**Kick-off: remote-controlled delivery trolley for isolation wards**

Hospitals with infectious patients want meals and medicine taken to the bedside without a nurse walking in. We will offer them a two-shelf trolley that an operator drives by radio while watching a picture from it. They order from our catalogue, so it ships complete. We expect to sell 80 a year.

**Use**
- 10 kg on each shelf, each holding a 430 x 330 mm meal tray that can be slid off from one side.
- At least 0.5 m/s on the level, and 1.5 hours of driving per charge.
- Laden, it climbs a 1:12 ramp, holds on it, and stops within 0.5 m going down, whether the floor is dry or freshly mopped.
- It crosses 3 mm floor strips from rest.
- With a flat battery, one nurse can wheel it away without tools.
- It can't drive while on charge, and releasing the emergency stop starts nothing.

**Limits**
- At most 900 mm long, 600 mm wide and 1,200 mm high, whichever way anything on it swings.
- Push handle between 750 and 1,000 mm high.
- At most 28 kg empty, so that two people can lift it into a van.
- It withstands 200 N on the handle, 200 N down on the emergency stop, and 500 N on anything worked by foot.
- Shelves, rails and handles are wiped with disinfectant several times a day.

**Fits with**
- The 2.4 GHz two-channel handset and the 5.8 GHz monitor that we already sell.
- Our 12 V charger, with its 5.5 x 2.5 mm plug.

**Cost and shop**

Parts and labour may come to 1,500 euros. We are a small maker of ward furniture. Tooling for the whole product may cost 2,000 euros, and one fitter builds each trolley with hand tools.

## Design

**What the ramp asks**

1. *Motors.* I estimate 21 kg empty but size the drive for 24 kg, so 44 kg laden. A 1:12 ramp pulls with 44 x 9.81 / 12 = 36 N. Starting or stopping at 0.5 m/s² adds 22 N, so 58 N before rolling drag. On two 100 mm wheels that is 58 / 2 x 0.05 = 1.45 N m each. A 42 mm planetary gear motor gives 2.7 N m rated and 0.55 m/s loaded. Grip will be the limit, not torque.

**Where the drive goes**

2. *Under the lower shelf.* Four swivel castors carry the load, and two driven wheels near the middle steer by their difference in speed. A tug in front would add a frame of some 330 mm to a 760 mm trolley, past the 900 mm limit. Driven wheels in place of the rear castors would carry more weight. But they couldn't be lifted off the floor when the battery is flat, and the trolley would swing its front corners through a radius of about 0.60 m, where its widest swing is now 0.49 m.

3. *Sprung on parallel links.* At the ramp's foot a wheel between the castors must drop 223 x 327 / 550 / 12 = 11 mm. A rigid axle would hang in the air there. Four links let the module drop 15 mm and rise 20 mm, and keep it level.

**Keeping grip both ways**

4. *Wheel load.* The module weighs about 93 N, battery included. Two long springs of about 110 N each pull on the rear links 24.8 mm from their pivots: 220 x 24.8 / 110 = 50 N more, so 143 N on the wheels. The spring studs slide in their slots to set this.

5. *A torque rod.* The links run 110 mm along and 147 mm down, so each newton of braking takes 147 / 110 = 1.34 N off the wheels. Links at 30 degrees would be kinder, but need a run of 255 mm, and the front pivots already stand 15.5 mm from the rail's end. So the axle swings instead, and a 45 mm arm hands its torque through an upright rod to the trolley. That returns 50 / 45 = 1.11 N. At a friction of 0.6 on the level, the braked wheels then hold a steady pull of 0.6 x 143 / (1 + 0.6 x 0.23) = 75 N. With the motors fixed to the module it would be 48 N.

6. *Wheels on their own bearings.* Each wheel's middle lies 62 mm from its gearbox's face, too far out for the gearbox shaft. The hub runs in two 6803 bearings 11.8 mm apart. The outer one takes 71.5 x 35.5 / 11.8 = 215 N, and with 43 N of side grip at the tyre (71.5 x 35.5 + 43 x 50) / 11.8 = 397 N, under half its static rating. An Oldham coupling passes the torque and lets shaft and hub each run true.

**A flat battery**

7. *Lift the module.* The motors' spring-applied brakes hold 0.06 x 51 = 3 N m per wheel without power, which is right on a ramp and wrong for a nurse. Release levers would have to reach two brakes inside the axle tube and would still leave the gears turning. The torque rod already reaches up to the trolley, so I hang its top on a pedal. Latched up, the pedal anchors the rod. Trodden down, it turns the axle until a horn meets a frame rail, then lifts the module 15 mm and latches again.

8. *Foot load.* 500 N on the outer end of the latched pedal puts 500 x 208 / 147.7 = 704 N on the pin. Plain bending in the latch bracket is 704 x 91 / 853 = 75 MPa. Its joggle adds twist, and I estimate 168 MPa in all against a yield of 193 MPa.

**What hands touch**

9. *Hoops and shelves.* Each pair of legs and its handle is one bent 304 tube, 25 x 1. Shelves are 0.8 mm 304 with hemmed 30 mm flanges, railed on three sides. Sleeves in the legs let each bolt clamp metal without crushing the tube.

10. *Control box on a post.* It stands behind the upper shelf, so the camera looks over the load through a clear lid, and the stop button is within reach.

**Power and stopping**

11. *Lead battery.* A 12 V 9 Ah block is the cheap choice under the cost limit, and its 2.7 kg presses on the drive wheels. It slides out through a hatch.

12. *One stop line.* The stop button's closed contact feeds both relay coils and both brakes. Each coil also needs the controller, which can keep the relays open when the button is released. All of them return through a break contact in the charging socket, which a plug opens.

13. *Cables.* A 14-core cable runs down beside a rear leg and hangs in a slack loop above the module. The motor leads leave the axle rearward in loops that follow its swing.

**Making eighty a year**

The tooling limit rules out moulds, and the cost limit favours stock sections over welded frames.
- Frames and post: sawn 20 x 20 slotted profile with bought brackets. Jig-drilled holes in the slot floors locate the pivots' screw tips.
- Links, levers, hangers, motor plates and post plate: laser-cut from one 5 mm aluminium sheet, with bush seats reamed or bored.
- Shelves and drive box: laser-cut and folded stainless sheet.
- Pins, studs, housings and hubs: turned.
- Leg collars and battery straps: printed PA12.
- Bought: gear motors with brakes, wheels, castors, bearings, bushes, rod ends, index plunger, enclosure, switches and radio units.

**Assembly and service**

1. Weld the posts to the guard rails and fit these to the shelves.
2. Bolt up the subframe with hangers, studs and links. Fit the latch and pedal, then slide the latch bracket until its pin drops in freely.
3. Build each drive on the bench, push both into the axle tube, and fit axle, wheels and drive box to the lower frame.
4. Pin the module to the links, join the torque rod with its arm level, and hook on the springs.
5. Add the lower shelf, the hoops, the upper shelf, then castors and post.
6. Lay the cable, close the lid, and slide in the battery. In service it comes out the same way, after four screws.

**Check against the brief**

The model that follows has neither the 12 Ah battery nor the higher wheel load called for below, and both hold up its release. So do its tipping when pushed sideways and the lack of a brake once the drive wheels are lifted.

- Size: met. 803 mm long with the front castors swung forward, 506 mm wide with the castors swung out, 1,072 mm high, against 900, 600 and 1,200.
- Handle: met, top at 880 mm, between 750 and 1,000.
- Mass: 21 kg estimated against 28 kg; to be weighed.
- Trays: met. 486 x 385 mm is clear for 430 x 330, open on one side.
- 10 kg per shelf: the long flanges alone see about 26 MPa. The sag of the 0.8 mm face is to be tested.
- Speed: 0.55 m/s at 12 V against 0.5, but only about 0.50 at 11 V, so it is to be timed near the end of a charge.
- Run time: missed. 55 W for 1.5 hours takes 83 Wh. The battery is rated at 108 Wh, but at that current a lead battery gives only about 70 Wh, or 1.3 hours. It takes the 12 Ah block, with about 70 x 12 / 9 = 93 Wh, and a timed run to confirm it. That block is 98 mm wide, and the front link and the swaying torque rod leave only about 96 mm, so pocket and hatch must move to the near side. That layout, leads included, is still to be worked out.
- Ramp, dry: to be tested. At a friction of 0.6 I estimate 88 N of braking and a stop in 0.13 m. That is more than the 75 N on the level, because the force that holds back the module itself doesn't pass through the links.
- Ramp, mopped: to be tested. At a friction of 0.3 I estimate 42 N for climbing and 43 N for holding, against 36 N, so it should hold. The castors' rolling drag may use up the 6 N left for climbing. The 0.5 m stop is missed there: about 0.9 m without that drag. It takes 36 + 44 x 0.55² / (2 x 0.5) = 49 N, so at least 143 x 49 / 43 = 163 N on the wheels. The 12 Ah battery adds about 10 N and tighter springs must add the rest; whether the empty trolley's front castors then stay down is to be worked out.
- 3 mm strips: to be tested. They ask about 70 N. The tyres slip near 99 N forward but 75 N in reverse, which the higher wheel load would raise to 86 N.
- Flat battery: the lift needs no power or tools; its pedal force, about 163 x 129 / 186 = 113 N with the higher wheel load, is to be tested. Lifted on a ramp, the laden trolley has no brake, and the nurse must hold it against 36 N. Let go, it runs away: a brake that grips by itself has to be worked out.
- No driving on charge: the circuit prevents it, but the relays aren't in the model yet; to be tested with them.
- No start on releasing the stop: to be tested with the controller's program, which is still to be written.
- Handset, monitor and charger: the radio bands and the 5.5 x 2.5 mm socket match. Pairing is to be tested, and the charger checked for lead batteries and against the 3 A fuse.
- 200 N on the handle: missed sideways, otherwise to be tested. The legs stand it, with about 53 MPa at the upper bolts against a yield of 205. Pushed rearward with the rear castors braked and swung forward, the empty trolley would tip over at about 206 x 0.226 / 0.868 = 54 N, so no castor has a brake. The lowered drive wheels park it, and as a steady push unloads them they slip at about 0.6 x 206 x 0.226 / (0.271 + 0.6 x 0.868) = 35 N, before it tips. A push test has to confirm this, and to find what the trolley stands sideways, where those wheels can't roll. There they grip with about 0.6 x 143 = 86 N, but the empty trolley tips over the outer one at 206 x 0.207 / 0.868 = 49 N at best. Even 28 kg on the full 600 mm, with the handle at 750 mm, would stand only 275 x 0.3 / 0.75 = 110 N, so it must be asked whether the 200 N is meant sideways too.
- 200 N on the stop button: about 28 MPa in the more loaded arm. The grip of its brackets is to be tested.
- 500 N by foot: to be tested on the lift pedal, the only thing worked by foot, and on its stop stud, which takes 500 x 208 / 100 = 1,040 N.
- Wiping: rails and handles are bare 304, which chlorine can pit, so the hospitals must be asked what they wipe with. The adhesive PET film on the shelves is to be tested with the disinfectant. The profile's slots and the open-topped drive box are hard to clean, and need cover strips and a lid.
- Cost: not costed. Tooling: no moulds, jigs not costed. Both must be priced against 1,500 and 2,000 euros before release.
- One fitter, hand tools: enough for the screwed joints. Welds, bushes, bearings and clinched standoffs need a welder and a press, so those parts must reach the fitter ready-made.

A trade-off I accept: a 10 mm sill needs a run-up. Two more points stay open. Driven against something high, the trolley can lift its front castors, by about 15 x 550 / 327 = 25 mm until the module hangs on its stops; a test must show that it goes no further, or the controller must cut the thrust sooner. The pedal stands only about 200 N sideways, and needs a stiffer arm and guide unless the buyer means the 500 N downward only.

design.py (build123d, millimetres) builds the pieces and their assembly, and ends with product, the parts list, where each made piece names the folder of its shop programs. Its other words: bodies: what moves as one, the first standing still; joins: how the copies of a body hold; joints: a tree, each at 0 in the pose drawn; stops: copies that meet at the end of a range; loops: pins that close a linkage; rolls: how it runs on the floor; springs: their two ends; cables: drawn only; order: each copy with the way it comes from, and how far; show: about six seconds of the product at work; along: threaded on before the wire is fixed; carries: the load of its use; yearly: how many are made in a year; spec: the ratings, loads, sizes and flows of such a product; drives: what moves each axis; tools: tool points with their payload. Part 1 of 4:

FILE: design.py
"""Remote-controlled hospital delivery trolley: two shelves on castors, a two-wheel drive module on parallel links, and a control box on a post."""

import math

from build123d import *

# The trolley drives toward -x; the near side is -y.

# ---- Fits and standard holes
FIT = 0.04  # running and slip fits, off the shaft
CLEAR = {2: 2.4, 3: 3.4, 4: 4.5, 5: 5.5}  # ISO 273 medium
CLOSE_M4, WIDE_M5 = 4.3, 5.8  # ISO 273 fine, and coarse for bent pieces
PITCH = {2: 0.4, 3: 0.5, 4: 0.7, 5: 0.8, 12: 1.75}
CORE = {3: 2.5, 4: 3.3, 5: 4.2, 12: 10.2}
WASHER_D, WASHER_T = 15, 1  # ISO 7093 M5
SINK = 11.2  # ISO 10642 M5 head
EDGE, MOUTH = 0.5, 0.3  # lead-in chamfers on shafts and in bores
BREAK = 0.4  # chamfer on cut edges that a hand meets
PLATE_T = 5  # links, hangers, levers, motor plates and post plate
PLATE_R = 8  # inner radius where such plate is bent

# ---- Hoops and castors
LEG_X, LEG_Y = 275, 187.5
TUBE_D, TUBE_WALL = 25, 1
HOOP_TOP, HOOP_R = 868, 55  # centre line
CASTOR_H, CASTOR_D, CASTOR_W, CASTOR_TRAIL = 111, 75, 24, 28
CASTOR_HEAD, CASTOR_HUB, CASTOR_SHEET, CASTOR_CENTRE, CASTOR_AXLE = 46, 28, 2.5, 53, 8
CASTOR_CROWN = 18  # fork's top under the seat
CASTOR_SWIVELS = (0, 0, -22, 0)  # front near, front far, rear near, rear far
STEM_D, STEM_L = 12, 30  # M12 castor stem
INSERT_COLLAR = 3
INSERT_D, INSERT_L, INSERT_LEAD = 23.08, 32, 2  # knurled, tight in the tube
LEG_FOOT = CASTOR_H + INSERT_COLLAR
SLEEVE_D, SLEEVE_HEAD, SLEEVE_BORE, SLEEVE_HOLE = 8, 12, 5.3, 8.2  # keeps each bolt from crushing the tube

# ---- Shelves and guard rails
SHELF_Z = (302, 735)
SHELF_L, SHELF_W, SHELF_H, SHELF_T = 515, 400, 30, 0.8
BEND_R, RELIEF = 1, 0.5  # inner radius of thin sheet; corner relief past the bend
SHELF_GAP = 0.3  # between the flanges at a corner, which stay unwelded
SHELF_HEM, END_HEM = 4.5, 340  # depth of the hems; length of those at the ends
BOLT_DROP = 15  # shelf bolts under the shelf's face
FILM_T, FILM_FLAP = 0.2, 340  # thickness; width of the flap down each end of the shelf
GUARD_D, GUARD_H, GUARD_R = 10, 57, 25  # rod, centre line over the shelf, bend radius
GUARD_X, GUARD_Y, GUARD_END = 248, -190, 160
POST_D, POST_PITCH, POST_SIDE_Y = 8, 205, -148
POST_AXIS = GUARD_H - FILM_T  # foot to the rail's centre line
POST_L = POST_AXIS - 3.5  # to the tips of the cope
FOOT_TAP, FOOT_DRILL = 11, 14  # M4 in the feet of rail and posts
SIDE_POSTS = [(k * POST_PITCH, GUARD_Y) for k in (-1, 0, 1)]
END_POSTS = [(s * GUARD_X, y) for s in (-1, 1) for y in (POST_SIDE_Y, 0)]
GUARD_FEET = SIDE_POSTS + END_POSTS + [(s * GUARD_X, GUARD_END) for s in (-1, 1)]
SADDLE_H, SADDLE_W, SADDLE_GAP, CAP_BOSS = 28, 32, 0.3, 18
BLOCK_L = LEG_X - SHELF_L / 2
PACKER, COLLAR_PLAY = (16, 24), 0.4  # metal inside each shelf block; the collars' room round packer and sleeve
TIE_L, TIE_TAP = SHELF_L - 2 * SHELF_T, 16  # rails from leg to leg inside each shelf

# ---- Slotted profile 20 x 20, slot 6, and its brackets
PROFILE, SLOT_OPEN, SLOT_LIP, SLOT_WIDE, SLOT_DEEP, PROFILE_WEB, PROFILE_R = 20, 6.2, 1.6, 11, 6.1, 1.5, 1.5
BRACKET, GUSSET = (28, 18), (35, 22)  # leg and hole from the corner
BRACKET_W, BRACKET_T, BRACKET_RIB = 18, 3, 2
DOWEL_D, DOWEL_DEEP = 5.1, 11.5  # in a slot's floor: takes a screw's tip, which then can't slide
END_TAP, KEY_WAY = 12, 4.2  # M5 in a long rail's front end; hole for the key through the cross rail

# ---- Subframe and links
SUB_Z = 235
CROSS_X, LONG_Y = (SHELF_L - PROFILE) / 2, (SHELF_W - PROFILE) / 2
LONG_L = SHELF_L - 2 * PROFILE
HANGER_W, HANGER_H, HANGER_SCREWS = 30, 80, 14
HANGER_PITCH = SHELF_Z[0] - BOLT_DROP - SUB_Z
LINK_W, LINK_RUN, LINK_DROP, LINK_PITCH = 32, 110, 147, 230  # run and drop from the upper pivot to the lower
LINK_L, LINK_ANGLE = math.hypot(LINK_RUN, LINK_DROP), math.degrees(math.atan2(LINK_DROP, LINK_RUN))
CRANK_L, CRANK_W, CRANK_LOW, CRANK_EYE, ELBOW_R, LINK_BLEND = 47, 26, 7, 12, 20, 3  # the link's level arm behind the rail
RISE, DROP, LIFT = 20, 15, 15  # the module's travel (the foot of a 1:12 ramp asks a drop of 11), and how far the pedal lifts it
RISE_TURN, DROP_TURN, LIFT_TURN = [math.degrees(math.asin((LINK_DROP + down) / LINK_L)) - LINK_ANGLE for down in (-RISE, DROP, -LIFT)]
EAR_AT, EAR_R, EAR_HOLE = (-12, -23), 6, 4.5  # for the spring's hook
BUSH_D, BUSH_OD, BUSH_L, BUSH_FLANGE, BUSH_T = 8, 10, 5.5, 15, 1
THRUST_T, END_PLAY = 1.6, 0.2
PIN_HEAD_D, PIN_STACK = 25, 20  # cap; rail face to the cap's face
PIN_D, PIN_BORE, PIN_R = BUSH_D - FIT, 5.3, 3  # journal and bore
SPACER_D, SPACER_BORE, SPACER_PILOT = 20, 8.1, 2
STUD_D, STUD_L, STUD_GROOVE = 12, 15, (8, 2.65)  # stops a link, or holds a spring
STUD_PLAY = 0.3  # room on each side in the link's slot
SPRING_D, SPRING_WIRE, SPRING_COILS = 14, 2, 32  # under 3 N/mm, 110 N as fitted: long and soft, so the wheels' load hardly changes over the travel
SPRING_HOOK = 14  # long open hooks, which go into a stud's groove from the side
SPRING_FREE = (SPRING_COILS + 1) * SPRING_WIRE + 2 * SPRING_HOOK
SPRING_REACH = 140  # ahead of each rear pivot; the stud slides in its slot to set the wheels' load

# ---- Drive module
AXLE_X, WHEEL_D, WHEEL_W = -24, 100, 30
AXLE_Z = WHEEL_D / 2
FRAME_L, FRAME_W, FRAME_Z = 330, 320, SUB_Z - LINK_DROP
FRAME_TOP = FRAME_Z + PROFILE / 2
BATTERY_RAIL_L = FRAME_W - 2 * PROFILE
PIVOT_X = (AXLE_X - 88, AXLE_X - 88 + LINK_PITCH)  # lower pivots
UPPER_X = [x - LINK_RUN for x in PIVOT_X]
STOP_X = [x + CRANK_L for x in UPPER_X]
LONG_DOWELS, SIDE_DOWELS = UPPER_X + STOP_X, [x - AXLE_X for x in (*PIVOT_X, AXLE_X)]  # from the middle of each rail
LINK_SEAT = (LONG_Y - PROFILE / 2 - FRAME_W / 2 - PLATE_T) / 2  # rail face to link
SPACER_L = LINK_SEAT - BUSH_T - END_PLAY
PIN_SHOULDER = LINK_SEAT + PLATE_T + END_PLAY + THRUST_T
PIN_HEAD, PIN_L = PIN_STACK - PIN_SHOULDER, PIN_SHOULDER - SPACER_L + SPACER_PILOT
MOTOR_D, GEARBOX_L, CAN_L, MOTOR_BOSS, MOTOR_PCD = 42, 50, 67, 25, 35
SHAFT_D, SHAFT_L, SHAFT_FLAT, FLAT_L, MOTOR_TAP = 7.98, 22, 3, 16, 8  # 8 h7; its flat from the axis
BRAKE_D, BRAKE_L = 34, 26
GEARBOX_Y = 145  # each gearbox's face, inside the axle
MOUNT_Z = FRAME_W / 2 - GEARBOX_Y  # from there to the motor plate
MOUNT_W, MOUNT_UP, MOUNT_DOWN, MOUNT_R, MOUNT_PITCH = 70, 46, 30, 6, 23
BEARING_D, BEARING_OD, BEARING_W = 17, 26, 5  # 6803
MOUNT_SCREWS = [(k * MOUNT_PITCH, FRAME_Z - AXLE_Z) for k in (-1, 0, 1)]
BEARING_SEAT, JOURNAL_D = BEARING_OD + 0.01, BEARING_D + 0.01  # bored H7 and ground m5, for sealed bearings with C3 clearance
HOUSING_D, HOUSING_L, HOUSING_BORE, HOUSING_PILOT = 46, 41, 24.3, 3  # the bore is the coupling's room; depth of the seat for the gearbox's boss
HUB_START, BEARING_BACK, BEARING_FACE, WHEEL_FACE = 21.3, 24, HOUSING_L - END_PLAY, 47  # from the gearbox's face
RACE_SPACER_BORE, RACE_SPACER_L = 17.25, BEARING_FACE - BEARING_BACK - 2 * BEARING_W
BEARING_CAP_BORE, BEARING_CAP_T = 24, 2
CIRCLIP_GROOVE, CIRCLIP_SLOT, CIRCLIP_T, CIRCLIP_BACK, CIRCLIP_LUG, CIRCLIP_GAP, CIRCLIP_HOLE = 16.2, 1.1, 1, 2.3, 3.8, 3.3, 1.7  # DIN 471 17 x 1
HUB_NECK, HUB_FLANGE_D, HUB_FLANGE, HUB_PILOT, HUB_PILOT_L, HUB_ACCESS = 19.5, 52, 7, 20, 12, 8
# An Oldham coupling joins each motor's shaft to its hub, so that either runs true in its own bearings
COUPLING_D, COUPLING_L, COUPLING_BORE = 22, 8, 9  # its disc; disc and hub pass the shaft with 0.5 all round
NOTCH_W, NOTCH_DEEP, TONGUE_H = 6, 3.5, 3.3  # greased
DOG_START, DOG_L, DOG_BORE, DOG_FLAT, SET_SCREW_L = SHAFT_L - FLAT_L, 7, 8.05, 3.04, 6
DOG_SCREW_Z = DOG_START + DOG_L / 2
WHEEL_CENTRE_D, WHEEL_RECESS, WHEEL_PCD, WHEEL_CLOCK = 80, 8, 40, 60
MOTOR_SCREWS = [tuple(p.position)[:2] for p in PolarLocations(MOTOR_PCD / 2, 4)]
DISC_D, DISC_T, DISC_BORE, DISC_SUNK, DISC_EDGE = 62, 10, 9.5, 5.5, 1
BOX_L, BOX_W, BOX_H, BOX_T, BOX_GAP, BOX_HEM = 328, 318, 90, 1, 0.8, 7
HATCH_W, HATCH_SILL = 126, BOX_W / 2 - 4 * BOX_T - RELIEF  # the battery slides out over the floor's far edge
COVER, COVER_T, COVER_SCREWS = (152, 85), 1.5, (140, 50)
COVER_Z = BOX_H - 2 * BOX_T - COVER[1] / 2
# Places in the drive box, from the middle of its floor
BOX_SCREWS = [(x, s * (FRAME_W - PROFILE) / 2) for x in (-120, 120) for s in (-1, 1)]
BATTERY, SKID_T = (65, 151, 94), 3  # 12 V 9 Ah block; the skid lifts it over the far wheel
PAD, PAD_T, PAD_SQUEEZED, PAD_Z = (55, 36), 6, 4.5, 60  # on the hatch cover
BATTERY_AT = (-28, BOX_W / 2 - PAD_SQUEEZED - BATTERY[1] / 2)  # between the front link and the spring
BATTERY_TAGS = [(s * 24, 60) for s in (1, -1)]  # plus, minus
BATTERY_FUSE, BATTERY_FUSE_AT = (28, 24, 11), (10, 19)  # its holder lies on the battery, from that one's middle
STRAP_W, STRAP_T, STRAP_RIB, STRAP_R, STRAP_LIP, STRAP_PLAY = 44, 3, 4, 1.5, 14, 1
STRAP_HEEL, STRAP_TOE, STRAP_Y = 12, 8, 45  # from its screws to the battery's side and to the foot's end; place of the side straps
STRAP_H = SKID_T + BATTERY[2] + STRAP_PLAY + STRAP_T
STRAP_HOLES = [(0, s * 17) for s in (-1, 1)]
STRAPS = [Location((BATTERY_AT[0] + s * (BATTERY[0] / 2 + STRAP_PLAY + STRAP_HEEL), STRAP_Y), 90 - 90 * s) for s in (-1, 1)]
STRAPS += [Location((BATTERY_AT[0], BATTERY_AT[1] - BATTERY[1] / 2 - STRAP_HEEL), -90)]
STRAP_SCREWS = [tuple((strap * Pos(*p)).position)[:2] for strap in STRAPS for p in STRAP_HOLES]
GROMMETS, GROMMET_HOLE = [(48, s * 42) for s in (-1, 1)], 16  # the motors' plugs pass through
DRIVER_AT, DRIVER_SIZE, DRIVER_HOLES = (108, 0), (94, 130), (84, 120)
DRIVER_PLUGS = {"J1": (36, 40, -90), "J2": (-36, -26, 90), "J3": (-36, 26, 90), "J4": (40, -30, -90), "J5": (-37, -44, 90), "J6": (-37, 44, -90), "J7": (-8, -52, 0)}  # x, y, turn
DRIVER_KINDS = {"J1": "XT60", "J2": "XT30", "J3": "XT30", "J4": "XH14", "J5": "XH2", "J6": "XH2", "J7": "XH2"}
BRIDGE_X, BRIDGE, HEAT_SINK = -18, (9.7, 4.4, 1.2), (9, 9, 12)  # each bridge's place beside its motor's plug, its HTSSOP-28 case and its heat sink
POWER_PINS = {"XT60": (7.2, 4.5), "XT30": (5, 2.7)}  # pitch and hole
BOARD_T, BOARD_R, BOARD_HOLE, STANDOFF_L, STANDOFF_D = 1.6, 3, 3.2, 10, 4.2
FUSE_AT, FUSE_SCREWS = (40, 105), 48
SWITCH_AT, CHARGE_AT, BOX_CLIP_AT = (100, 55), (132, 55), (35, 74)  # y and height on the rear wall
CLIP_SPACER = (5.3, 10, 10)  # bore, outside, length: holds the cable off the wall's hem
PANEL_HOLE = 12.2  # for the M12 switch, socket and plunger
BOND_AT = (30, 14)  # y and height on the front wall

# ---- Swinging axle, torque rod and lift pedal
AXLE_D, AXLE_WALL, AXLE_L = 50, 2, 318  # the tube that holds both gear motors
LEADS_Y, VENTS_Y = 17, (45, 70, 95)  # its holes, from the middle
SPIGOT_D, SPIGOT_L = AXLE_D - 2 * AXLE_WALL - 0.3, AXLE_L / 2 - GEARBOX_Y  # each bearing housing's end in the tube
SPIGOT_SCREWS = list(PolarLocations(AXLE_D / 2, 4, 45))  # between the motor's screws
AXLE_BUSH = (55, 7, 63, 2)  # outside, length, flange and its thickness
COLLAR_D, COLLAR_L, COLLAR_Z, MOUNT_BOSS = 56, 3, MOUNT_Z + AXLE_BUSH[1] + 0.5, 68  # each housing's collar outside its bush; the plate round the bush
TORQUE_ARM, TORQUE_RING, TORQUE_EYE, RING_BORE = 45, 62, 9, AXLE_D + 0.2
HORN, HORN_TURN = (18, 42), 24  # width and reach; it meets the battery rail 2 degrees past the module's full drop
ROD_X, ROD_PITCH, ROD_L = AXLE_X + TORQUE_ARM, SUB_Z - AXLE_Z, 150  # between the balls; its threaded length
ROD_HOLE, ROD_HOLE_X = 30, 41  # in the box's floor, round the rod's whole sway
END_BALL, END_WIDE, END_HEAD, END_EYE, END_SHANK, END_THREAD, END_NECK = 11.11, 8, 16, 6, 27, 11, 9  # rod ends M5, ISO 12240-4 series K
ROD_Y, MIDDLE_Y = (PLATE_T + END_WIDE) / 2 + WASHER_T, -PLATE_T / 2 - LINK_SEAT - PROFILE / 2  # the rod and the middle rail, each beside the pedal
LEVER_X, LEVER_STOP, LEVER_W, LEVER_BOSS, SECTOR_W = 150, 100, 32, 18, 26  # the pedal's pivot, and from there to its stop stud
LEVER_ARM, LEVER_LOW, LEVER_CRANK = LEVER_X - ROD_X, 28, (22, 54)  # it is cranked down under the rear cross rail
TREAD, TREAD_AT, TREAD_TAB, TAB_PLAY = (44, 60), 186, 20, 0.2  # from the pivot
LIFTED_EYE = Vector(AXLE_X - LEVER_X + math.sqrt(LINK_L ** 2 - (LINK_DROP - LIFT) ** 2) - LINK_RUN, LIFT - ROD_PITCH) + Vector(TORQUE_ARM, 0).rotate(Axis.Z, HORN_TURN)  # the rod's foot from the pedal's pivot, with the module lifted
LEVER_TURN = math.degrees(math.acos((LEVER_ARM ** 2 + LIFTED_EYE.length ** 2 - ROD_PITCH ** 2) / (2 * LEVER_ARM * LIFTED_EYE.length))) - LIFTED_EYE.get_angle(Vector(-1, 0))
LEVER_SWING = [-0.5, LEVER_TURN + 0.5]  # a little past both of the latch's holes
LATCH_AT, LATCH_HOLE, LATCH_GAP = Vector(145, -LEVER_LOW), 6.1, 0.5  # from the pivot; from the plunger's nose to the pedal
LATCH_SCREWS, LATCH_W, LATCH_SET = (-75, 44), 24, 1  # its bracket's screws, from the pivot; the width round the plunger; how far the bracket slides each way
PLUNGER_D, PLUNGER_THREAD, PLUNGER_PIN, PLUNGER_TRAVEL, PLUNGER_HEX, PLUNGER_KNOB = 12, 20, 6, 6, 7, (25, 24)
JOGGLE, JOGGLE_AT, JOGGLE_TURN = LATCH_GAP + PLUNGER_THREAD - LINK_SEAT, 72, 15  # the bracket steps away from the pedal for the plunger's nut
GUIDE_GAP = 0.5  # from the pedal to its guide, a gusset under the rear cross rail that keeps it on the plunger's pin
MIDDLE_DOWELS = [LEVER_X, LEVER_X - LEVER_STOP]

# ---- Post and control box
ARM_Z, ARM_Y, ARM_L, ARM_TAP = 667, 56, 150, 14
POST_PLATE = (400, 76)
POST_BOLTS = (ARM_Z - 25, ARM_Z + 25)
POST_CLIP = (-138, 28)  # y, and height over the arms
ARM_X = LEG_X + TUBE_D / 2 + PLATE_T
MAST_X, MAST_L = ARM_X + ARM_L, 410
MAST_FOOT = ARM_Z - PROFILE / 2 - GUSSET[0]
CASE_W, CASE_DEEP, LID_DEEP, CASE_WALL, CASE_R, CASE_Z = 150, 60, 25, 3, 8, 960
CASE_SCREWS, CASE_PILLAR, LID_SEAT, LID_NOTCH = 132, 13, 10, 4.5
# Places in the control box, from the middle of its back: x to the near side, y up, z forward
STOP_AT, GREEN_AT, AERIAL_AT = (43, 37.5), (-23, 37.5), (-10, 50)  # x, z
GLAND_AT, RED_AT = (37, 27), (-29, 26)  # y, z
DEVICE_HOLE, GLAND_HOLE, AERIAL_HOLE = 22.3, 20.2, 6.5  # IEC 60947-5-1 device, M20 gland, SMA bulkhead
CASE_MOUNTS, SEAL_D, SEAL_T, KEY_HOLE = (2 * ARM_Y, 90), 12, 1, 11  # screws into the masts, and their sealing washers
CHASSIS, CHASSIS_T, BOSS_D, BOSS_H, BOSS_TAP = (130, 110), 3, 8, 5, 6
CHASSIS_SCREWS = [(-58, -32), (-58, 32), (58, 0)]
CHASSIS_Z = CASE_WALL + BOSS_H
CONTROL_AT, CONTROL_SIZE, CONTROL_HOLES = (-12, -27), (72, 48), (64, 40)
CONTROL_PLUGS = {"J1": (6, -19, 0), "J2": (6, 19, 0), "J3": (-6, 19, 0), "J4": (31, -2, 90), "J5": (-20, 19, 0), "J6": (19, 19, 0)}
CONTROL_KINDS = {"J1": "XH14", "J2": "XH3", "J3": "XH2", "J4": "XH2", "J5": "XH5", "J6": "XH4"}  # only the two lamps share a plug
XH_WAYS, XH_PITCH = (2, 3, 4, 5, 14), 2.5  # JST XH
CAMERA_AT, RECEIVER_AT, SENDER_AT = (2, 16), (-42, 20), (34, 12)
CAMERA_W, CAMERA_UP, YOKE_T, YOKE_W, YOKE_H, YOKE_SCREWS = 19, 15, 1, 16, 20, 8
CABLE_D, CLIP_T, CLIP_REACH = 10, 1.2, 13
CLIP_LEGS, CLIP_AXIS = 2 * CLIP_T + 0.2, CABLE_D / 2 + CLIP_T

UP, DOWN = (Align.CENTER, Align.CENTER, Align.MIN), (Align.CENTER, Align.CENTER, Align.MAX)
SIDES = (-1, 1)


def at(origin, z=(0, 0, 1), x=None):
    """A place with its z axis and, where it matters, its x axis."""
    return Location(Plane(origin=origin, z_dir=z, x_dir=x))


def grid(size, centre=(0, 0)):
    """The four corners of a hole pattern."""
    return [(centre[0] + i * size[0] / 2, centre[1] + k * size[1] / 2) for i in SIDES for k in SIDES]


def turned(*outline):
    """A solid of revolution about z from its half section (radius, z)."""
    with BuildPart() as body:
        with BuildSketch(Plane.XZ):
            Polygon(*outline, align=None)
        revolve(axis=Axis.Z)
    return body.part


def rims(part, d):
    """The circular edges of one diameter, from the lowest up."""
    return part.edges().filter_by(GeomType.CIRCLE).filter_by(lambda edge: abs(2 * edge.radius - d) < 0.001).sort_by(Axis.Z)


def outlines(plate):
    """The outer edges of both faces of a flat piece."""
    faces = plate.faces().sort_by(Axis.Z)
    return faces[0].outer_wire().edges() + faces[-1].outer_wire().edges()


def drill_point(d):
    """The height of a 118 degree drill's point."""
    return d / 2 / math.tan(math.radians(59))


def blind_hole(d, depth):
    """A drilled hole along -z, with the drill's point."""
    return turned((0, 0), (0, -depth - drill_point(d)), (d / 2, -depth), (d / 2, 0))


def tapped_hole(d, thread, drilled):
    """A blind tapped hole along +z, with the drill's point."""
    r = CORE[d] / 2
    return turned((0, 0), (d / 2, 0), (d / 2, thread), (r, thread), (r, drilled), (0, drilled + drill_point(CORE[d])))


def tapered_arm(boss, length, eye):
    """Two circles, at the origin and along x, joined by their tangents."""
    lean = (boss - eye) / length
    touch = Vector(lean, math.sqrt(1 - lean ** 2))
    side = [touch * boss, Vector(length, 0) + touch * eye]
    with BuildSketch() as arm:
        Circle(boss)
        with Locations((length, 0)):
            Circle(eye)
        with BuildLine():
            Polyline(*side, *[(p.X, -p.Y) for p in reversed(side)], close=True)
        make_face()
    return arm.sketch


def hems(size, height, t, depth, length, way):
    """The edges of two opposite flanges, size apart along x, turned in on a radius of one thickness."""
    toward, away = (Align.MIN, Align.MAX)[::way]
    with BuildPart() as edges:
        with BuildSketch(Plane.XZ):
            with Locations((size / 2 - 2 * t, way * (height - 2 * t))):
                Circle(2 * t)
                Circle(t, mode=Mode.SUBTRACT)
                Rectangle(4 * t, 2 * t, align=(Align.CENTER, toward), mode=Mode.INTERSECT)
                with Locations((-1.5 * t, 0)):
                    Rectangle(t, depth - 2 * t, align=(Align.CENTER, away))
            mirror(about=Plane.YZ)
        extrude(amount=length / 2, both=True)
    return edges.part


def tray(length, width, height, t, gap, way, hem, end_hem, side_hem):
    """A sheet with four hemmed flanges folded up (way 1) or down (-1) from z = 0, with relieved corners."""
    align, notch = UP if way > 0 else DOWN, 4 * t + RELIEF  # the punch passes between the hems
    with BuildPart() as room:
        with Locations((0, 0, way * t)):
            Box(length - 2 * t, width - 2 * t, height, align=align)
        fillet(room.edges().group_by(Axis.Z)[0 if way > 0 else -1], BEND_R)
    with BuildPart() as sheet:
        Box(length, width, height - 2 * t, align=align)
        fillet(sheet.edges().group_by(Axis.Z)[0 if way > 0 else -1], BEND_R + t)
        add(room.part, mode=Mode.SUBTRACT)
        with GridLocations(length, width, 2, 2):
            Box(2 * notch, 2 * notch, notch, align=align, mode=Mode.SUBTRACT)
            Box(2 * (t + gap), 2 * (t + gap), height, align=align, mode=Mode.SUBTRACT)
        add(hems(length, height, t, hem, end_hem, way))
        add(hems(width, height, t, hem, side_hem, way), rotation=(0, 0, 90))
    return sheet.part


# ================= Trolley =================

def hoop(holes):
    with BuildPart() as tube:
        with BuildLine(Plane.YZ):
            FilletPolyline((-LEG_Y, LEG_FOOT), (-LEG_Y, HOOP_TOP), (LEG_Y, HOOP_TOP), (LEG_Y, LEG_FOOT), radius=HOOP_R)
        with BuildSketch(Plane.XY.offset(LEG_FOOT)):
            with Locations((0, -LEG_Y)):
                Circle(TUBE_D / 2)
                Circle(TUBE_D / 2 - TUBE_WALL, mode=Mode.SUBTRACT)
        sweep()
        with Locations(*[at((0, s * LEG_Y, z), (side, 0, 0)) for z, side in holes for s in SIDES]):
            Cylinder(CLEAR[5] / 2, 2 * TUBE_D, mode=Mode.SUBTRACT)
            Cylinder(SLEEVE_HOLE / 2, TUBE_D, align=UP, mode=Mode.SUBTRACT)
    return tube.part


# The height of each bolt, and the side along x from which its sleeve goes in
FRONT_HOOP_HOLES = [(z - BOLT_DROP, -1) for z in SHELF_Z]
REAR_HOOP_HOLES = [(z - BOLT_DROP, 1) for z in SHELF_Z] + [(z, -1) for z in POST_BOLTS]


def make_front_hoop():
    return hoop(FRONT_HOOP_HOLES)


def make_rear_hoop():
    return hoop(REAR_HOOP_HOLES)


def make_castor_insert():
    r, top = INSERT_D / 2, INSERT_COLLAR + INSERT_L
    with BuildPart() as insert:
        with BuildSketch(Plane.XZ):
            Polygon((0, 0), (TUBE_D / 2 - EDGE, 0), (TUBE_D / 2, EDGE), (TUBE_D / 2, INSERT_COLLAR), (r, INSERT_COLLAR), (r, top - INSERT_LEAD), (r - EDGE, top), (0, top), align=None)
        revolve(axis=Axis.Z)
        Hole(STEM_D / 2)  # M12 for the castor's stem
    return insert.part


SLEEVE_TOP = CAP_BOSS - TUBE_D / 2
SLEEVE_TIP, SLEEVE_HEEL = [-TUBE_D / 2 - math.sqrt((TUBE_D / 2 - TUBE_WALL) ** 2 - (d / 2) ** 2) for d in (SLEEVE_BORE, SLEEVE_D)]


def make_leg_sleeve():
    """Its head seats on the leg at z = 0, its coned end inside the opposite wall."""
    bore, r, head = SLEEVE_BORE / 2, SLEEVE_D / 2, SLEEVE_HEAD / 2
    with BuildPart() as sleeve:
        with BuildSketch(Plane.XZ):
            Polygon((bore, SLEEVE_TIP), (r, SLEEVE_HEEL), (r, 0), (head, 0), (head, SLEEVE_TOP - MOUTH), (head - MOUTH, SLEEVE_TOP), (bore, SLEEVE_TOP), align=None)
        revolve(axis=Axis.Z)
    return sleeve.part


SHELF_TRAY = (SHELF_L, SHELF_W, SHELF_H, SHELF_T, SHELF_GAP, -1, SHELF_HEM, END_HEM, SHELF_L - 2 * (SHELF_T + SHELF_GAP))


def make_shelf():
    with BuildPart() as shelf:
        add(tray(*SHELF_TRAY))
        with Locations(*GUARD_FEET):
            Hole(CLEAR[4] / 2, SHELF_T)
        with Locations(*[at((0, s * LEG_Y, -BOLT_DROP), (1, 0, 0)) for s in SIDES]):
            Hole(WIDE_M5 / 2)
    return shelf.part


def make_shelf_film():
    r = BEND_R + SHELF_T
    with BuildPart() as film:
        with BuildSketch(Plane.XZ):  # the face and its two end flaps
            with Locations((0, FILM_T)):
                RectangleRounded(SHELF_L + 2 * FILM_T, 4 * SHELF_H, r + FILM_T, align=(Align.CENTER, Align.MAX))
            RectangleRounded(SHELF_L, 4 * SHELF_H, r, align=(Align.CENTER, Align.MAX), mode=Mode.SUBTRACT)
            with Locations((0, -SHELF_H)):
                Rectangle(2 * SHELF_L, 4 * SHELF_H, align=(Align.CENTER, Align.MAX), mode=Mode.SUBTRACT)
        extrude(amount=FILM_FLAP / 2, both=True)
        Box(SHELF_L - 2 * (r + RELIEF), SHELF_W - 2 * r, FILM_T, align=UP)
        with Locations(*GUARD_FEET):
            Hole(CLEAR[4] / 2)
    return film.part


def make_guard_rail():
    with BuildPart() as rail:
        with BuildLine():
            half = [(GUARD_X, GUARD_END, 0), (GUARD_X, GUARD_END, POST_AXIS), (GUARD_X, GUARD_Y, POST_AXIS)]
            FilletPolyline(*half, *[(-x, y, z) for x, y, z in reversed(half)], radius=GUARD_R)
        with BuildSketch():
            with Locations((GUARD_X, GUARD_END)):
                Circle(GUARD_D / 2)
        sweep()
        with Locations(*[(s * GUARD_X, GUARD_END) for s in SIDES]):
            add(FOOT_HOLE, mode=Mode.SUBTRACT)
    return rail.part


FOOT_HOLE = tapped_hole(4, FOOT_TAP, FOOT_DRILL)


def make_rail_post():
    with BuildPart() as post:
        Cylinder(POST_D / 2, POST_L, align=UP)
        with Locations(at((0, 0, POST_AXIS), (1, 0, 0))):
            Hole(GUARD_D / 2)  # coped to the rail
        add(FOOT_HOLE, mode=Mode.SUBTRACT)
    return post.part


def make_shelf_block():
    """The inner half of a leg's collar; the leg stands on z, the shelf lies toward +x."""
    with BuildPart() as block:
        with BuildSketch() as plan:
            with Locations((SADDLE_GAP, 0)):
                Rectangle(BLOCK_L - SADDLE_GAP, SADDLE_W, align=(Align.MIN, Align.CENTER))
            fillet(plan.vertices().group_by(Axis.X)[-1], 2)
            Circle(TUBE_D / 2, mode=Mode.SUBTRACT)
        extrude(amount=SADDLE_H / 2, both=True)
        Box(2 * BLOCK_L, *[size + COLLAR_PLAY for size in PACKER], mode=Mode.SUBTRACT)  # the packer's window
    return block.part


def make_shelf_packer():
    """Takes the bolt's clamp between leg and upper shelf, as a hanger does at the lower one."""
    with BuildPart() as packer:
        with BuildSketch():
            RectangleRounded(*PACKER, 2)
            Circle(CLEAR[5] / 2, mode=Mode.SUBTRACT)
        extrude(amount=PLATE_T)
    return packer.part


def make_leg_cap():
    """The outer half of a leg's collar, with the boss for the bolt's head toward +x."""
    with BuildPart() as cap:
        Cylinder(SADDLE_W / 2, SADDLE_H)
        with Locations(at((TUBE_D / 2, 0, 0), (1, 0, 0))):
            Cone(9.5, WASHER_D / 2, SLEEVE_TOP, align=UP)
            Hole((SLEEVE_HEAD + COLLAR_PLAY) / 2)
        Hole(TUBE_D / 2)
        split(bisect_by=Plane.YZ.offset(SADDLE_GAP))
    return cap.part


# ================= Profiles =================

def profile_section():
    half, lean = PROFILE / 2, PROFILE_WEB / math.sqrt(2)
    slot = [(SLOT_OPEN / 2, half), (SLOT_OPEN / 2, half - SLOT_LIP), (SLOT_WIDE / 2, half - SLOT_LIP), (SLOT_WIDE / 2, SLOT_WIDE / 2 + lean), (half - SLOT_DEEP - lean, half - SLOT_DEEP)]
    with BuildSketch() as section:
        RectangleRounded(PROFILE, PROFILE, PROFILE_R)
        with PolarLocations(0, 4):
            Polygon(*reversed(slot), *[(-x, y) for x, y in slot], align=None, mode=Mode.SUBTRACT)
        Circle(CORE[5] / 2, mode=Mode.SUBTRACT)
    return section.sketch


def profile(length, mitred=False):
    """A length of profile along z, centred; mitred, it is longest on its +x face."""
    with BuildPart() as bar:
        extrude(profile_section(), amount=length / 2, both=True)
        if mitred:
            for s in SIDES:
                split(bisect_by=Plane(origin=(PROFILE / 2, 0, s * length / 2), z_dir=(1, 0, -s)))
    return bar.part


def open_profile(length):
    """A length of profile whose ends stay in the open: each is chamfered along its four faces."""
    with BuildPart() as bar:
        Box(PROFILE, PROFILE, length)
        chamfer(outlines(bar), BREAK)
        add(profile(length), mode=Mode.INTERSECT)
    return bar.part


def dowel_seats(places):
    """On a profile's +x face."""
    return [at((PROFILE / 2, 0, z), (1, 0, 0)) for z in places]


DOWEL_HOLE = blind_hole(DOWEL_D, DOWEL_DEEP)


def make_cross_rail():
    with BuildPart() as rail:
        add(open_profile(SHELF_W))
        with Locations(*dowel_seats([s * LONG_Y for s in SIDES])):
            Hole(KEY_WAY / 2)
    return rail.part


def make_long_rail():
    """Its +x face is the inner one, its -z end the front."""
    with BuildPart() as rail:
        add(profile(LONG_L))
        with Locations(*dowel_seats(LONG_DOWELS)):
            add(DOWEL_HOLE, mode=Mode.SUBTRACT)
        with Locations(at((0, 0, -LONG_L / 2), (0, 0, -1))):
            Hole(5 / 2, END_TAP)  # M5
    return rail.part


def make_middle_rail():
    """Carries the lift pedal on its +x face."""
    with BuildPart() as rail:
        add(profile(LONG_L))
        with Locations(*dowel_seats(MIDDLE_DOWELS)):
            add(DOWEL_HOLE, mode=Mode.SUBTRACT)
    return rail.part


def make_tie_rail():
    with BuildPart() as rail:
        add(profile(TIE_L))
        with Locations((0, 0, -TIE_L / 2), (0, 0, TIE_L / 2)):
            Cylinder(5 / 2, 2 * TIE_TAP, mode=Mode.SUBTRACT)  # M5 for the shelf bolts
    return rail.part


def make_frame_side():
    with BuildPart() as side:
        add(profile(FRAME_L, mitred=True))
        with Locations(*dowel_seats(SIDE_DOWELS)):
            add(DOWEL_HOLE, mode=Mode.SUBTRACT)
    return side.part


def make_frame_end():
    return profile(FRAME_W, mitred=True)


def make_battery_rail():
    return profile(BATTERY_RAIL_L)


def make_mast():
    return open_profile(MAST_L)


def make_arm():
    with BuildPart() as arm:
        add(profile(ARM_L))
        with Locations((0, 0, ARM_L / 2)):
            Hole(5 / 2, ARM_TAP)  # M5 for the screw through the post plate
    return arm.part


# ================= Suspension =================

def make_hanger():
    """Hangs from the lower shelf's bolt at the origin and carries a cross rail."""
    with BuildPart() as hanger:
        with BuildSketch():
            with Locations((0, BOLT_DROP)):
                RectangleRounded(HANGER_W, HANGER_H, 2, align=(Align.CENTER, Align.MAX))
            Circle(CLEAR[5] / 2, mode=Mode.SUBTRACT)
        extrude(amount=PLATE_T)
        with Locations(*[(s * HANGER_SCREWS / 2, -HANGER_PITCH, PLATE_T) for s in SIDES]):
            CounterSinkHole(CLEAR[5] / 2, SINK / 2, counter_sink_angle=90)
    return hanger.part


LINK_EYES = [(0, 0), (LINK_RUN, -LINK_DROP)]


def stop_slot(radius, start, end):
    """An arc slot about the origin, whose ends meet a rail stud at two angles."""
    ends = math.degrees(STUD_PLAY / radius)
    with BuildSketch() as slot:
        with BuildLine(mode=Mode.PRIVATE) as track:
            CenterArc((0, 0), radius, start + ends, end - start - 2 * ends)
        SlotArc(track.edge(), STUD_D + 2 * STUD_PLAY)
    return slot.sketch


def make_link():
    """A crank: its arm lies level behind the rail, so the line of its eyes is flatter than its leg. The ends of the elbow's slot stop it."""
    with BuildPart() as link:
        with BuildSketch():
            Circle(CRANK_EYE)
            for start, end, width in (((0, -CRANK_LOW), (CRANK_L, -CRANK_LOW), CRANK_W), ((CRANK_L, 0), LINK_EYES[1], LINK_W), ((0, 0), EAR_AT, 2 * EAR_R)):
                SlotCenterPoint((Vector(start) + Vector(end)) / 2, end, width)  # arm, leg and ear
            with Locations((CRANK_L, 0)):
                Circle(ELBOW_R)
            add(stop_slot(CRANK_L, RISE_TURN, DROP_TURN), mode=Mode.SUBTRACT)
        extrude(amount=PLATE_T)
        fillet([edge for edge in link.edges().filter_by(Axis.Z) if edge.is_interior], LINK_BLEND)
        with Locations(EAR_AT):
            Hole(EAR_HOLE / 2)
        with Locations(*LINK_EYES):
            Hole(BUSH_OD / 2)  # H7 for a flanged bush
        chamfer(rims(link, BUSH_OD), MOUTH)
    return link.part


def make_pivot_pin():
    """The cap's face lies on z = 0, the journal points to -z."""
    r, end = PIN_D / 2, -PIN_HEAD - PIN_L
    with BuildPart() as pin:
        with BuildSketch(Plane.XZ):
            Polygon((0, end), (r - MOUTH, end), (r, end + MOUTH), (r, -PIN_HEAD), (PIN_HEAD_D / 2, -PIN_HEAD), (PIN_HEAD_D / 2, 0), (0, 0), align=None)
        revolve(axis=Axis.Z)
        fillet(pin.edges().group_by(Axis.Z)[-1], PIN_R)
        CounterSinkHole(PIN_BORE / 2, SINK / 2, counter_sink_angle=90)
    return pin.part


def make_pivot_spacer():
    with BuildPart() as spacer:
        Cylinder(SPACER_D / 2, SPACER_L, align=UP)
        chamfer(spacer.edges().group_by(Axis.Z)[-1], EDGE)
        with Locations((0, 0, SPACER_L)):
            CounterBoreHole(CLEAR[5] / 2, SPACER_BORE / 2, SPACER_PILOT)  # pilots the pin
        chamfer(rims(spacer, SPACER_BORE)[-1], MOUTH)
    return spacer.part


def make_rail_stud():
    with BuildPart() as stud:
        Cylinder(STUD_D / 2, STUD_L, align=UP)
        chamfer(rims(stud, STUD_D)[-1], EDGE)
        with Locations((0, 0, LINK_SEAT + PLATE_T / 2)):
            Cylinder(STUD_D / 2, STUD_GROOVE[1], mode=Mode.SUBTRACT)  # takes a spring's hook
            Cylinder(STUD_GROOVE[0] / 2, STUD_GROOVE[1])
        Hole(PIN_BORE / 2)
    return stud.part


EAR = Vector(EAR_AT[0], 0, EAR_AT[1])  # from the upper pivot
SPRING_RUN = Vector(-SPRING_REACH, 0, 0) - EAR
SPRING_L = round(SPRING_RUN.length + (STUD_GROOVE[0] - EAR_HOLE) / 2, 1)  # inside the hooks


def make_link_spring():
    """Pulls a rear link forward, and so presses the module down."""
    return ring(SPRING_D - 2 * SPRING_WIRE, SPRING_D, SPRING_L)


LATCH_HOLES = [tuple(LATCH_AT.rotate(Axis.Z, turn))[:2] for turn in (0, LEVER_TURN)]  # driving, and lifted
TREAD_SEAT = LEVER_W / 2 - LEVER_LOW


def make_lift_pedal():
    """The torque rod hangs on its front end. Latched up, it is the rod's fixed anchor; trodden down, it lifts the module."""
    crank = [(0, 0), (LEVER_CRANK[0], 0), (LEVER_CRANK[1], -LEVER_LOW), (TREAD_AT + TREAD[0] / 2 - LEVER_W / 2, -LEVER_LOW)]
    with BuildPart() as pedal:
        with BuildSketch():
            add(tapered_arm(LEVER_BOSS, -LEVER_ARM, TORQUE_EYE))
            for start, end in zip(crank, crank[1:]):
                SlotCenterPoint((Vector(start) + Vector(end)) / 2, end, LEVER_W)
            with Locations((TREAD_AT, TREAD_SEAT)):
                Rectangle(TREAD[0], LEVER_W / 2, align=(Align.CENTER, Align.MAX))
            for radius, start in ((LEVER_STOP, 180), (LATCH_AT.length, math.degrees(math.atan2(LATCH_AT.Y, LATCH_AT.X)))):  # a sector for the stop, and one for the latch
                with BuildLine(mode=Mode.PRIVATE) as track:
                    CenterArc((0, 0), radius, start, LEVER_TURN)
                SlotArc(track.edge(), SECTOR_W)
            add(stop_slot(LEVER_STOP, *[180 + turn for turn in LEVER_SWING]), mode=Mode.SUBTRACT)
        extrude(amount=PLATE_T)
        fillet([edge for edge in pedal.edges().filter_by(Axis.Z) if edge.is_interior], LINK_BLEND)
        with Locations((TREAD_AT, TREAD_SEAT)):
            Box(TREAD_TAB, PLATE_T, PLATE_T, align=(Align.CENTER, Align.MIN, Align.MIN))  # locates the tread
        chamfer(outlines(pedal), BREAK)
        with Locations(*LATCH_HOLES):
            Hole(LATCH_HOLE / 2)
        with Locations((-LEVER_ARM, 0)):
            Hole(PIN_BORE / 2)
        Hole(BUSH_OD / 2)  # H7 for a flanged bush
        chamfer(rims(pedal, BUSH_OD), MOUTH)
    return pedal.part


def make_pedal_tread():
    with BuildPart() as tread:
        with BuildSketch():
            RectangleRounded(*TREAD, MOUNT_R)
            Rectangle(TREAD_TAB + 2 * TAB_PLAY, PLATE_T + 2 * TAB_PLAY, mode=Mode.SUBTRACT)
        extrude(amount=PLATE_T)
    return tread.part


def latch_outline(stretch=0):
    """The latch bracket seen from the side, about the pedal's pivot; its flat blank is longer by the stretch."""
    front, heel, end = LATCH_SCREWS[0] - PROFILE / 2, LATCH_SCREWS[1] + PROFILE / 2, LATCH_AT.X + LATCH_W / 2 + stretch
    top, bottom = LEVER_W / 2 - LEVER_LOW, -LEVER_W / 2 - LEVER_LOW
    corners = [(front, PROFILE / 2), (front, -PROFILE / 2), (LEVER_CRANK[0] / 2, -LEVER_BOSS), (LEVER_CRANK[1] - PROFILE / 2, bottom), (end, bottom), (end, top), (heel, top), (heel, PROFILE / 2), (0, LEVER_BOSS)]
    with BuildSketch() as outline:
        Polygon(*corners, align=None)
        fillet(outline.vertices().group_by(Axis.X)[-1], LATCH_W / 2)
        fillet([outline.vertices().sort_by_distance(corner)[0] for corner in corners if corner[0] < end], PLATE_R)
    return outline.sketch


def make_latch_bracket():
    """Lies on the middle rail, round the pedal's pivot, and reaches under the cross rail to hold the plunger; its face z = 0 looks at the pedal."""
    run, lead = JOGGLE / math.tan(math.radians(JOGGLE_TURN)), PLATE_T * math.tan(math.radians(JOGGLE_TURN) / 2)
    face = [(2 * LATCH_SCREWS[0], 0), (JOGGLE_AT, 0), (JOGGLE_AT + run, JOGGLE), (2 * LATCH_AT.X, JOGGLE)]
    back = [(x - lead, z + PLATE_T) for x, z in face]
    with BuildPart() as bracket:
        with BuildSketch(Plane.XZ) as section:
            Polygon(*face, *reversed(back), align=None)
            for corners, r in (((back[1], face[2]), PLATE_R), ((face[1], back[2]), PLATE_R + PLATE_T)):
                fillet([section.vertices().sort_by_distance(corner)[0] for corner in corners], r)
        extrude(amount=LEVER_LOW + LEVER_W, both=True)
        extrude(latch_outline(), amount=JOGGLE + PLATE_T, dir=(0, 0, 1), mode=Mode.INTERSECT)
        Hole(SPACER_D / 2 + LATCH_SET)
        with Locations(LATCH_AT):
            Hole(PANEL_HOLE / 2)
        with Locations(*[at((x, 0, 0), (0, 0, -1)) for x in LATCH_SCREWS]):
            CounterSinkHole(CLEAR[5] / 2, SINK / 2, counter_sink_angle=90)
    return bracket.part


# ================= Drive module =================

def make_motor_plate():
    with BuildPart() as plate:
        with BuildSketch():
            with Locations((0, -MOUNT_DOWN)):
                RectangleRounded(MOUNT_W, MOUNT_UP + MOUNT_DOWN, MOUNT_R, align=(Align.CENTER, Align.MIN))
            Circle(MOUNT_BOSS / 2)
        extrude(amount=PLATE_T)
        Hole(AXLE_BUSH[0] / 2)  # H7 for the axle's bush
        chamfer(rims(plate, AXLE_BUSH[0])[-1], MOUTH)
        with Locations(*MOUNT_SCREWS):
            Hole(CLEAR[5] / 2)
    return plate.part


def radial(places, z):
    """Seats at a height, that look outward from the z axis."""
    return [Pos(0, 0, z) * place * Rot(0, 90, 0) for place in places]


AXLE_HOLES = [(seat, CLOSE_M4) for s in SIDES for seat in radial(SPIGOT_SCREWS, s * (AXLE_L - SPIGOT_L) / 2)]
AXLE_VENTS = [seat for s in SIDES for y in VENTS_Y for seat in radial(PolarLocations(AXLE_D / 2, 2), s * y)]

AXLE_HOLES += [(seat, GROMMET_HOLE) for s in SIDES for seat in radial(PolarLocations(AXLE_D / 2, 1), s * LEADS_Y)]


def make_axle_tube():
    """Along z; the motors' leads leave toward +x, and air passes across their cans."""
    with BuildPart() as tube:
        Cylinder(AXLE_D / 2, AXLE_L)
        with Locations(*AXLE_VENTS):
            Hole(GROMMET_HOLE / 2, AXLE_D / 4)
        outside = tube.faces().sort_by(SortBy.AREA)[-1]
        chamfer(outside.edges().filter_by(GeomType.BSPLINE), BREAK)  # the vents' mouths
        Hole(AXLE_D / 2 - AXLE_WALL)
        for seat, d in AXLE_HOLES:
            with Locations(seat):
                Hole(d / 2, AXLE_D / 4)
    return tube.part


def make_axle_arm():
    """Passes the motors' torque to the rod. Its horn meets the battery rail when the pedal pulls, and the module then rises."""
    with BuildPart() as arm:
        with BuildSketch():
            add(tapered_arm(TORQUE_RING / 2, TORQUE_ARM, TORQUE_EYE))
            with Locations(Rot(0, 0, -HORN_TURN) * Pos(BATTERY_AT[0] + PROFILE / 2, 0)):
                RectangleRounded(*HORN, 2, align=Align.MIN)
        extrude(amount=PLATE_T)
        fillet([edge for edge in arm.edges().filter_by(Axis.Z) if edge.is_interior], 1)
        Hole(RING_BORE / 2)
        with Locations((TORQUE_ARM, 0)):
            Hole(PIN_BORE / 2)
    return arm.part


# Profiles as (diameter, z), the outer two from the collar toward each end, the bores from each end inward
HOUSING_NOSE = [(COLLAR_D, COLLAR_Z + COLLAR_L), (HOUSING_D, COLLAR_Z + COLLAR_L), (HOUSING_D, HOUSING_L - EDGE), (HOUSING_D - 2 * EDGE, HOUSING_L)]
HOUSING_TAIL = [(COLLAR_D, COLLAR_Z), (AXLE_D - FIT, COLLAR_Z), (AXLE_D - FIT, SPIGOT_L + MOUTH), (AXLE_D - FIT - 2 * MOUTH, SPIGOT_L), (SPIGOT_D, SPIGOT_L), (SPIGOT_D, EDGE), (SPIGOT_D - 2 * EDGE, 0)]
HOUSING_SEAT = [(BEARING_SEAT + 2 * EDGE, HOUSING_L), (BEARING_SEAT, HOUSING_L - EDGE), (BEARING_SEAT, BEARING_BACK), (HOUSING_BORE, BEARING_BACK)]
HOUSING_MOUTH = [(MOTOR_BOSS + 2 * MOUTH, 0), (MOTOR_BOSS, MOUTH), (MOTOR_BOSS, HOUSING_PILOT), (HOUSING_BORE, HOUSING_PILOT)]


def make_bearing_housing():
    """Seats on the gearbox at z = 0, plugs the axle tube and turns in the motor plate's bush; the hub slides in with both its bearings."""
    with BuildPart() as housing:
        with BuildSketch(Plane.XZ):
            Polygon(*[(d / 2, z) for d, z in HOUSING_TAIL[::-1] + HOUSING_NOSE + HOUSING_SEAT + HOUSING_MOUTH[::-1]], align=None)
        revolve(axis=Axis.Z)
        with Locations(*MOTOR_SCREWS):
            Hole(CLOSE_M4 / 2)
        with Locations(*radial(SPIGOT_SCREWS, SPIGOT_L / 2)):
            Hole(4 / 2, AXLE_D / 2 - COUPLING_D / 2)  # M4
    return housing.part


def make_bearing_cap():
    """Keeps the outer rings in the housing."""
    with BuildPart() as cap:
        with BuildSketch():
            Circle(HOUSING_D / 2)
            Circle(BEARING_CAP_BORE / 2, mode=Mode.SUBTRACT)
            with Locations(*MOTOR_SCREWS):
                Circle(CLEAR[4] / 2, mode=Mode.SUBTRACT)
        extrude(amount=BEARING_CAP_T)
    return cap.part


def make_bearing_spacer():
    """Between the inner rings."""
    return ring(RACE_SPACER_BORE, HUB_NECK, RACE_SPACER_L)


def shaft_socket():
    """The section of the drive dog's D-bore; its flat lies toward +x."""
    with BuildSketch() as socket:
        Circle(DOG_BORE / 2)
        with Locations((DOG_FLAT, 0)):
            Rectangle(DOG_BORE, DOG_BORE, align=(Align.MIN, Align.CENTER), mode=Mode.SUBTRACT)
    return socket.sketch


def tongue(d):
    """Across a round end, along x, with a lead-in on both flanks."""
    with BuildPart() as key:
        Box(2 * d, NOTCH_W - FIT, TONGUE_H, align=UP)
        chamfer(key.edges().group_by(Axis.Z)[-1].filter_by(Axis.X), MOUTH)
        Cylinder(d / 2, TONGUE_H, align=UP, mode=Mode.INTERSECT)
    return key.part


def make_drive_dog():
    """Its z is measured from the gearbox's face. The set screw draws the shaft's flat tight against the bore's."""
    with BuildPart() as dog:
        with Locations((0, 0, DOG_START)):
            Cylinder(COUPLING_D / 2, DOG_L, align=UP)
        with Locations((0, 0, DOG_START + DOG_L)):
            add(tongue(COUPLING_D))
        extrude(shaft_socket(), amount=SHAFT_L, mode=Mode.SUBTRACT)
        with Locations((0, 0, DOG_START)):
            Cone(DOG_BORE / 2 + MOUTH, 0, DOG_BORE / 2 + MOUTH, align=UP, mode=Mode.SUBTRACT)
        with Locations(at((0, 0, DOG_SCREW_Z), (-1, 0, 0))):
            Cylinder(4 / 2, COUPLING_D, align=UP, mode=Mode.SUBTRACT)  # M4
    return dog.part


def make_coupling_disc():
    """Slides on the dog's tongue along x and on the hub's along y, so it passes torque and no side force."""
    with BuildPart() as disc:
        Cylinder(COUPLING_D / 2, COUPLING_L, align=UP)
        Hole(COUPLING_BORE / 2)
        Box(2 * COUPLING_D, NOTCH_W, NOTCH_DEEP, align=UP, mode=Mode.SUBTRACT)
        with Locations((0, 0, COUPLING_L)):
            Box(NOTCH_W, 2 * COUPLING_D, NOTCH_DEEP, align=DOWN, mode=Mode.SUBTRACT)
    return disc.part


def make_wheel_hub():
    """Its z is measured from the gearbox's face. Its two bearings carry the wheel, and the coupling only turns it."""
    r, neck, flange, pilot = JOURNAL_D / 2, HUB_NECK / 2, HUB_FLANGE_D / 2, (HUB_PILOT - FIT) / 2
    face = WHEEL_FACE + WHEEL_RECESS
    end = face + HUB_PILOT_L
    with BuildPart() as hub:
        with BuildSketch(Plane.XZ):
            Polygon((0, HUB_START), (r - MOUTH, HUB_START), (r, HUB_START + MOUTH), (r, BEARING_FACE), (neck, BEARING_FACE), (neck, face - HUB_FLANGE), (flange - EDGE, face - HUB_FLANGE), (flange, face - HUB_FLANGE + EDGE),
                    (flange, face - EDGE), (flange - EDGE, face), (pilot, face), (pilot, end - EDGE), (pilot - EDGE, end), (0, end), align=None)
            with Locations((CIRCLIP_GROOVE / 2, BEARING_BACK)):
                Rectangle(r, CIRCLIP_SLOT, align=(Align.MIN, Align.MAX), mode=Mode.SUBTRACT)
        revolve(axis=Axis.Z)
        with Locations(at((0, 0, HUB_START), (0, 0, -1), (0, 1, 0))):
            add(tongue(JOURNAL_D - 2 * MOUTH))
        Hole(COUPLING_BORE / 2)
        with PolarLocations(WHEEL_PCD / 2, 4, WHEEL_CLOCK):
            Hole(5 / 2)  # M5
        with Locations(*MOTOR_SCREWS):
            Hole(HUB_ACCESS / 2)  # the motor's screws pass through
    return hub.part


def make_hub_disc():
    with BuildPart() as disc:
        Cylinder(DISC_D / 2, DISC_T, align=UP)
        chamfer(disc.edges().group_by(Axis.Z)[-1], DISC_EDGE)
        with Locations((0, 0, DISC_T)):
            with PolarLocations(WHEEL_PCD / 2, 4):
                CounterBoreHole(CLEAR[5] / 2, DISC_BORE / 2, DISC_SUNK)
    return disc.part


BOX_FLOOR_HOLES = [*[(p, CLEAR[5]) for p in BOX_SCREWS], *[(p, CLEAR[4]) for p in STRAP_SCREWS], *[(p, GROMMET_HOLE) for p in GROMMETS], *[(p, STANDOFF_D) for p in grid(DRIVER_HOLES, DRIVER_AT)],
                   *[((FUSE_AT[0] + s * FUSE_SCREWS / 2, FUSE_AT[1]), CLEAR[4]) for s in SIDES], ((ROD_HOLE_X, ROD_Y), ROD_HOLE)]
BOX_WALL_HOLES = [(1, SWITCH_AT, PANEL_HOLE), (1, CHARGE_AT, PANEL_HOLE), (1, BOX_CLIP_AT, CLEAR[5]), (-1, BOND_AT, CLEAR[4])]
BOX_TRAY = (BOX_L, BOX_W, BOX_H, BOX_T, BOX_GAP, 1, BOX_HEM, BOX_W - 10 * BOX_T, BOX_L - 10 * BOX_T)
COVER_SEAT = at((0, BOX_W / 2, COVER_Z), (0, 1, 0), (-1, 0, 0))


def make_drive_box():
    with BuildPart() as box:
        add(tray(*BOX_TRAY))
        with Locations((0, HATCH_SILL)):
            Box(HATCH_W, BOX_HEM, BOX_H, align=(Align.CENTER, Align.MIN, Align.MIN), mode=Mode.SUBTRACT)
        with Locations(*[COVER_SEAT * Pos(*p) for p in grid(COVER_SCREWS)]):
            Hole(STANDOFF_D / 2, BOX_T)
        for place, d in BOX_FLOOR_HOLES:
            with Locations((*place, BOX_T)):
                Hole(d / 2, BOX_T)
        for end, (y, z), d in BOX_WALL_HOLES:
            with Locations(at((end * BOX_L / 2, y, z), (end, 0, 0))):
                Hole(d / 2, BOX_T)
    return box.part


def make_hatch_cover():
    with BuildPart() as cover:
        with BuildSketch():
            RectangleRounded(*COVER, 4)
            with Locations(*grid(COVER_SCREWS)):
                Circle(CLEAR[3] / 2, mode=Mode.SUBTRACT)
        extrude(amount=COVER_T)
    return cover.part


def channel(plane, width, top, depth, t, r):
    """The section of a strip bent to a U that opens downward: outer width, top face, outer depth."""
    with BuildSketch(plane) as section:
        with Locations((0, top)):
            RectangleRounded(width, 3 * depth, r + t, align=(Align.CENTER, Align.MAX))
        with Locations((0, top - t)):
            RectangleRounded(width - 2 * t, 3 * depth, r, align=(Align.CENTER, Align.MAX), mode=Mode.SUBTRACT)
        with Locations((0, top)):
            Rectangle(width, depth, align=(Align.CENTER, Align.MAX), mode=Mode.INTERSECT)
    return section.sketch


def make_battery_strap():
    """A ribbed nylon Z whose lip reaches over the battery, toward -x. Three of them make a pocket that is open toward the hatch.
    The tabs of a battery that is turned end for end stop against the insulating lips, so it can't go home."""
    side, back, under = -STRAP_HEEL, STRAP_T - STRAP_HEEL, STRAP_H - STRAP_T
    with BuildPart() as strap:
        with BuildSketch(Plane.XZ) as section:
            Polygon((side, 0), (STRAP_TOE, 0), (STRAP_TOE, STRAP_T), (back, STRAP_T), (back, STRAP_H), (side - STRAP_LIP, STRAP_H), (side - STRAP_LIP, under), (side, under), align=None)
            fillet([v for v in section.vertices() if (v.X, v.Y) in ((back, STRAP_T), (side, under), (back, STRAP_H))], STRAP_R)
        extrude(amount=STRAP_W / 2, both=True)
        with BuildSketch(Plane.XZ):
            Polygon((back, STRAP_T), (STRAP_TOE, STRAP_T), (back, under), align=None)
        extrude(amount=STRAP_RIB / 2, both=True)
        with Locations(*STRAP_HOLES):
            Hole(CLEAR[4] / 2)
    return strap.part


def make_battery_skid():
    with BuildPart() as skid:
        with BuildSketch():
            RectangleRounded(BATTERY[0], BATTERY[1], 4)
        extrude(amount=SKID_T)
    return skid.part


def make_battery_pad():
    """Drawn free: the hatch cover squeezes it by a quarter, and so holds the battery in its pocket."""
    with BuildPart() as pad:
        with BuildSketch():
            RectangleRounded(*PAD, 4)
        extrude(amount=PAD_T)
    return pad.part


def bare_board(size, holes, plugs=()):
    with BuildPart() as board:
        with BuildSketch():
            RectangleRounded(*size, BOARD_R)
            with Locations(*grid(holes)):
                Circle(BOARD_HOLE / 2, mode=Mode.SUBTRACT)
            for (x, y, turn), (pitch, d) in plugs:
                with Locations(Location((x, y), turn)):
                    with GridLocations(pitch, 0, 2, 1):
                        Circle(d / 2, mode=Mode.SUBTRACT)
        extrude(amount=BOARD_T)
    return board.part


def make_driver_board():
    return bare_board(DRIVER_SIZE, DRIVER_HOLES, [(DRIVER_PLUGS[j], POWER_PINS[kind]) for j, kind in DRIVER_KINDS.items() if kind in POWER_PINS])


# ================= Post and control box =================

POST_PLATE_BOLTS = [(s * LEG_Y, z - ARM_Z) for s in SIDES for z in POST_BOLTS]
POST_PLATE_BRACKETS = [(s * ARM_Y, PROFILE / 2 + BRACKET[1]) for s in SIDES]
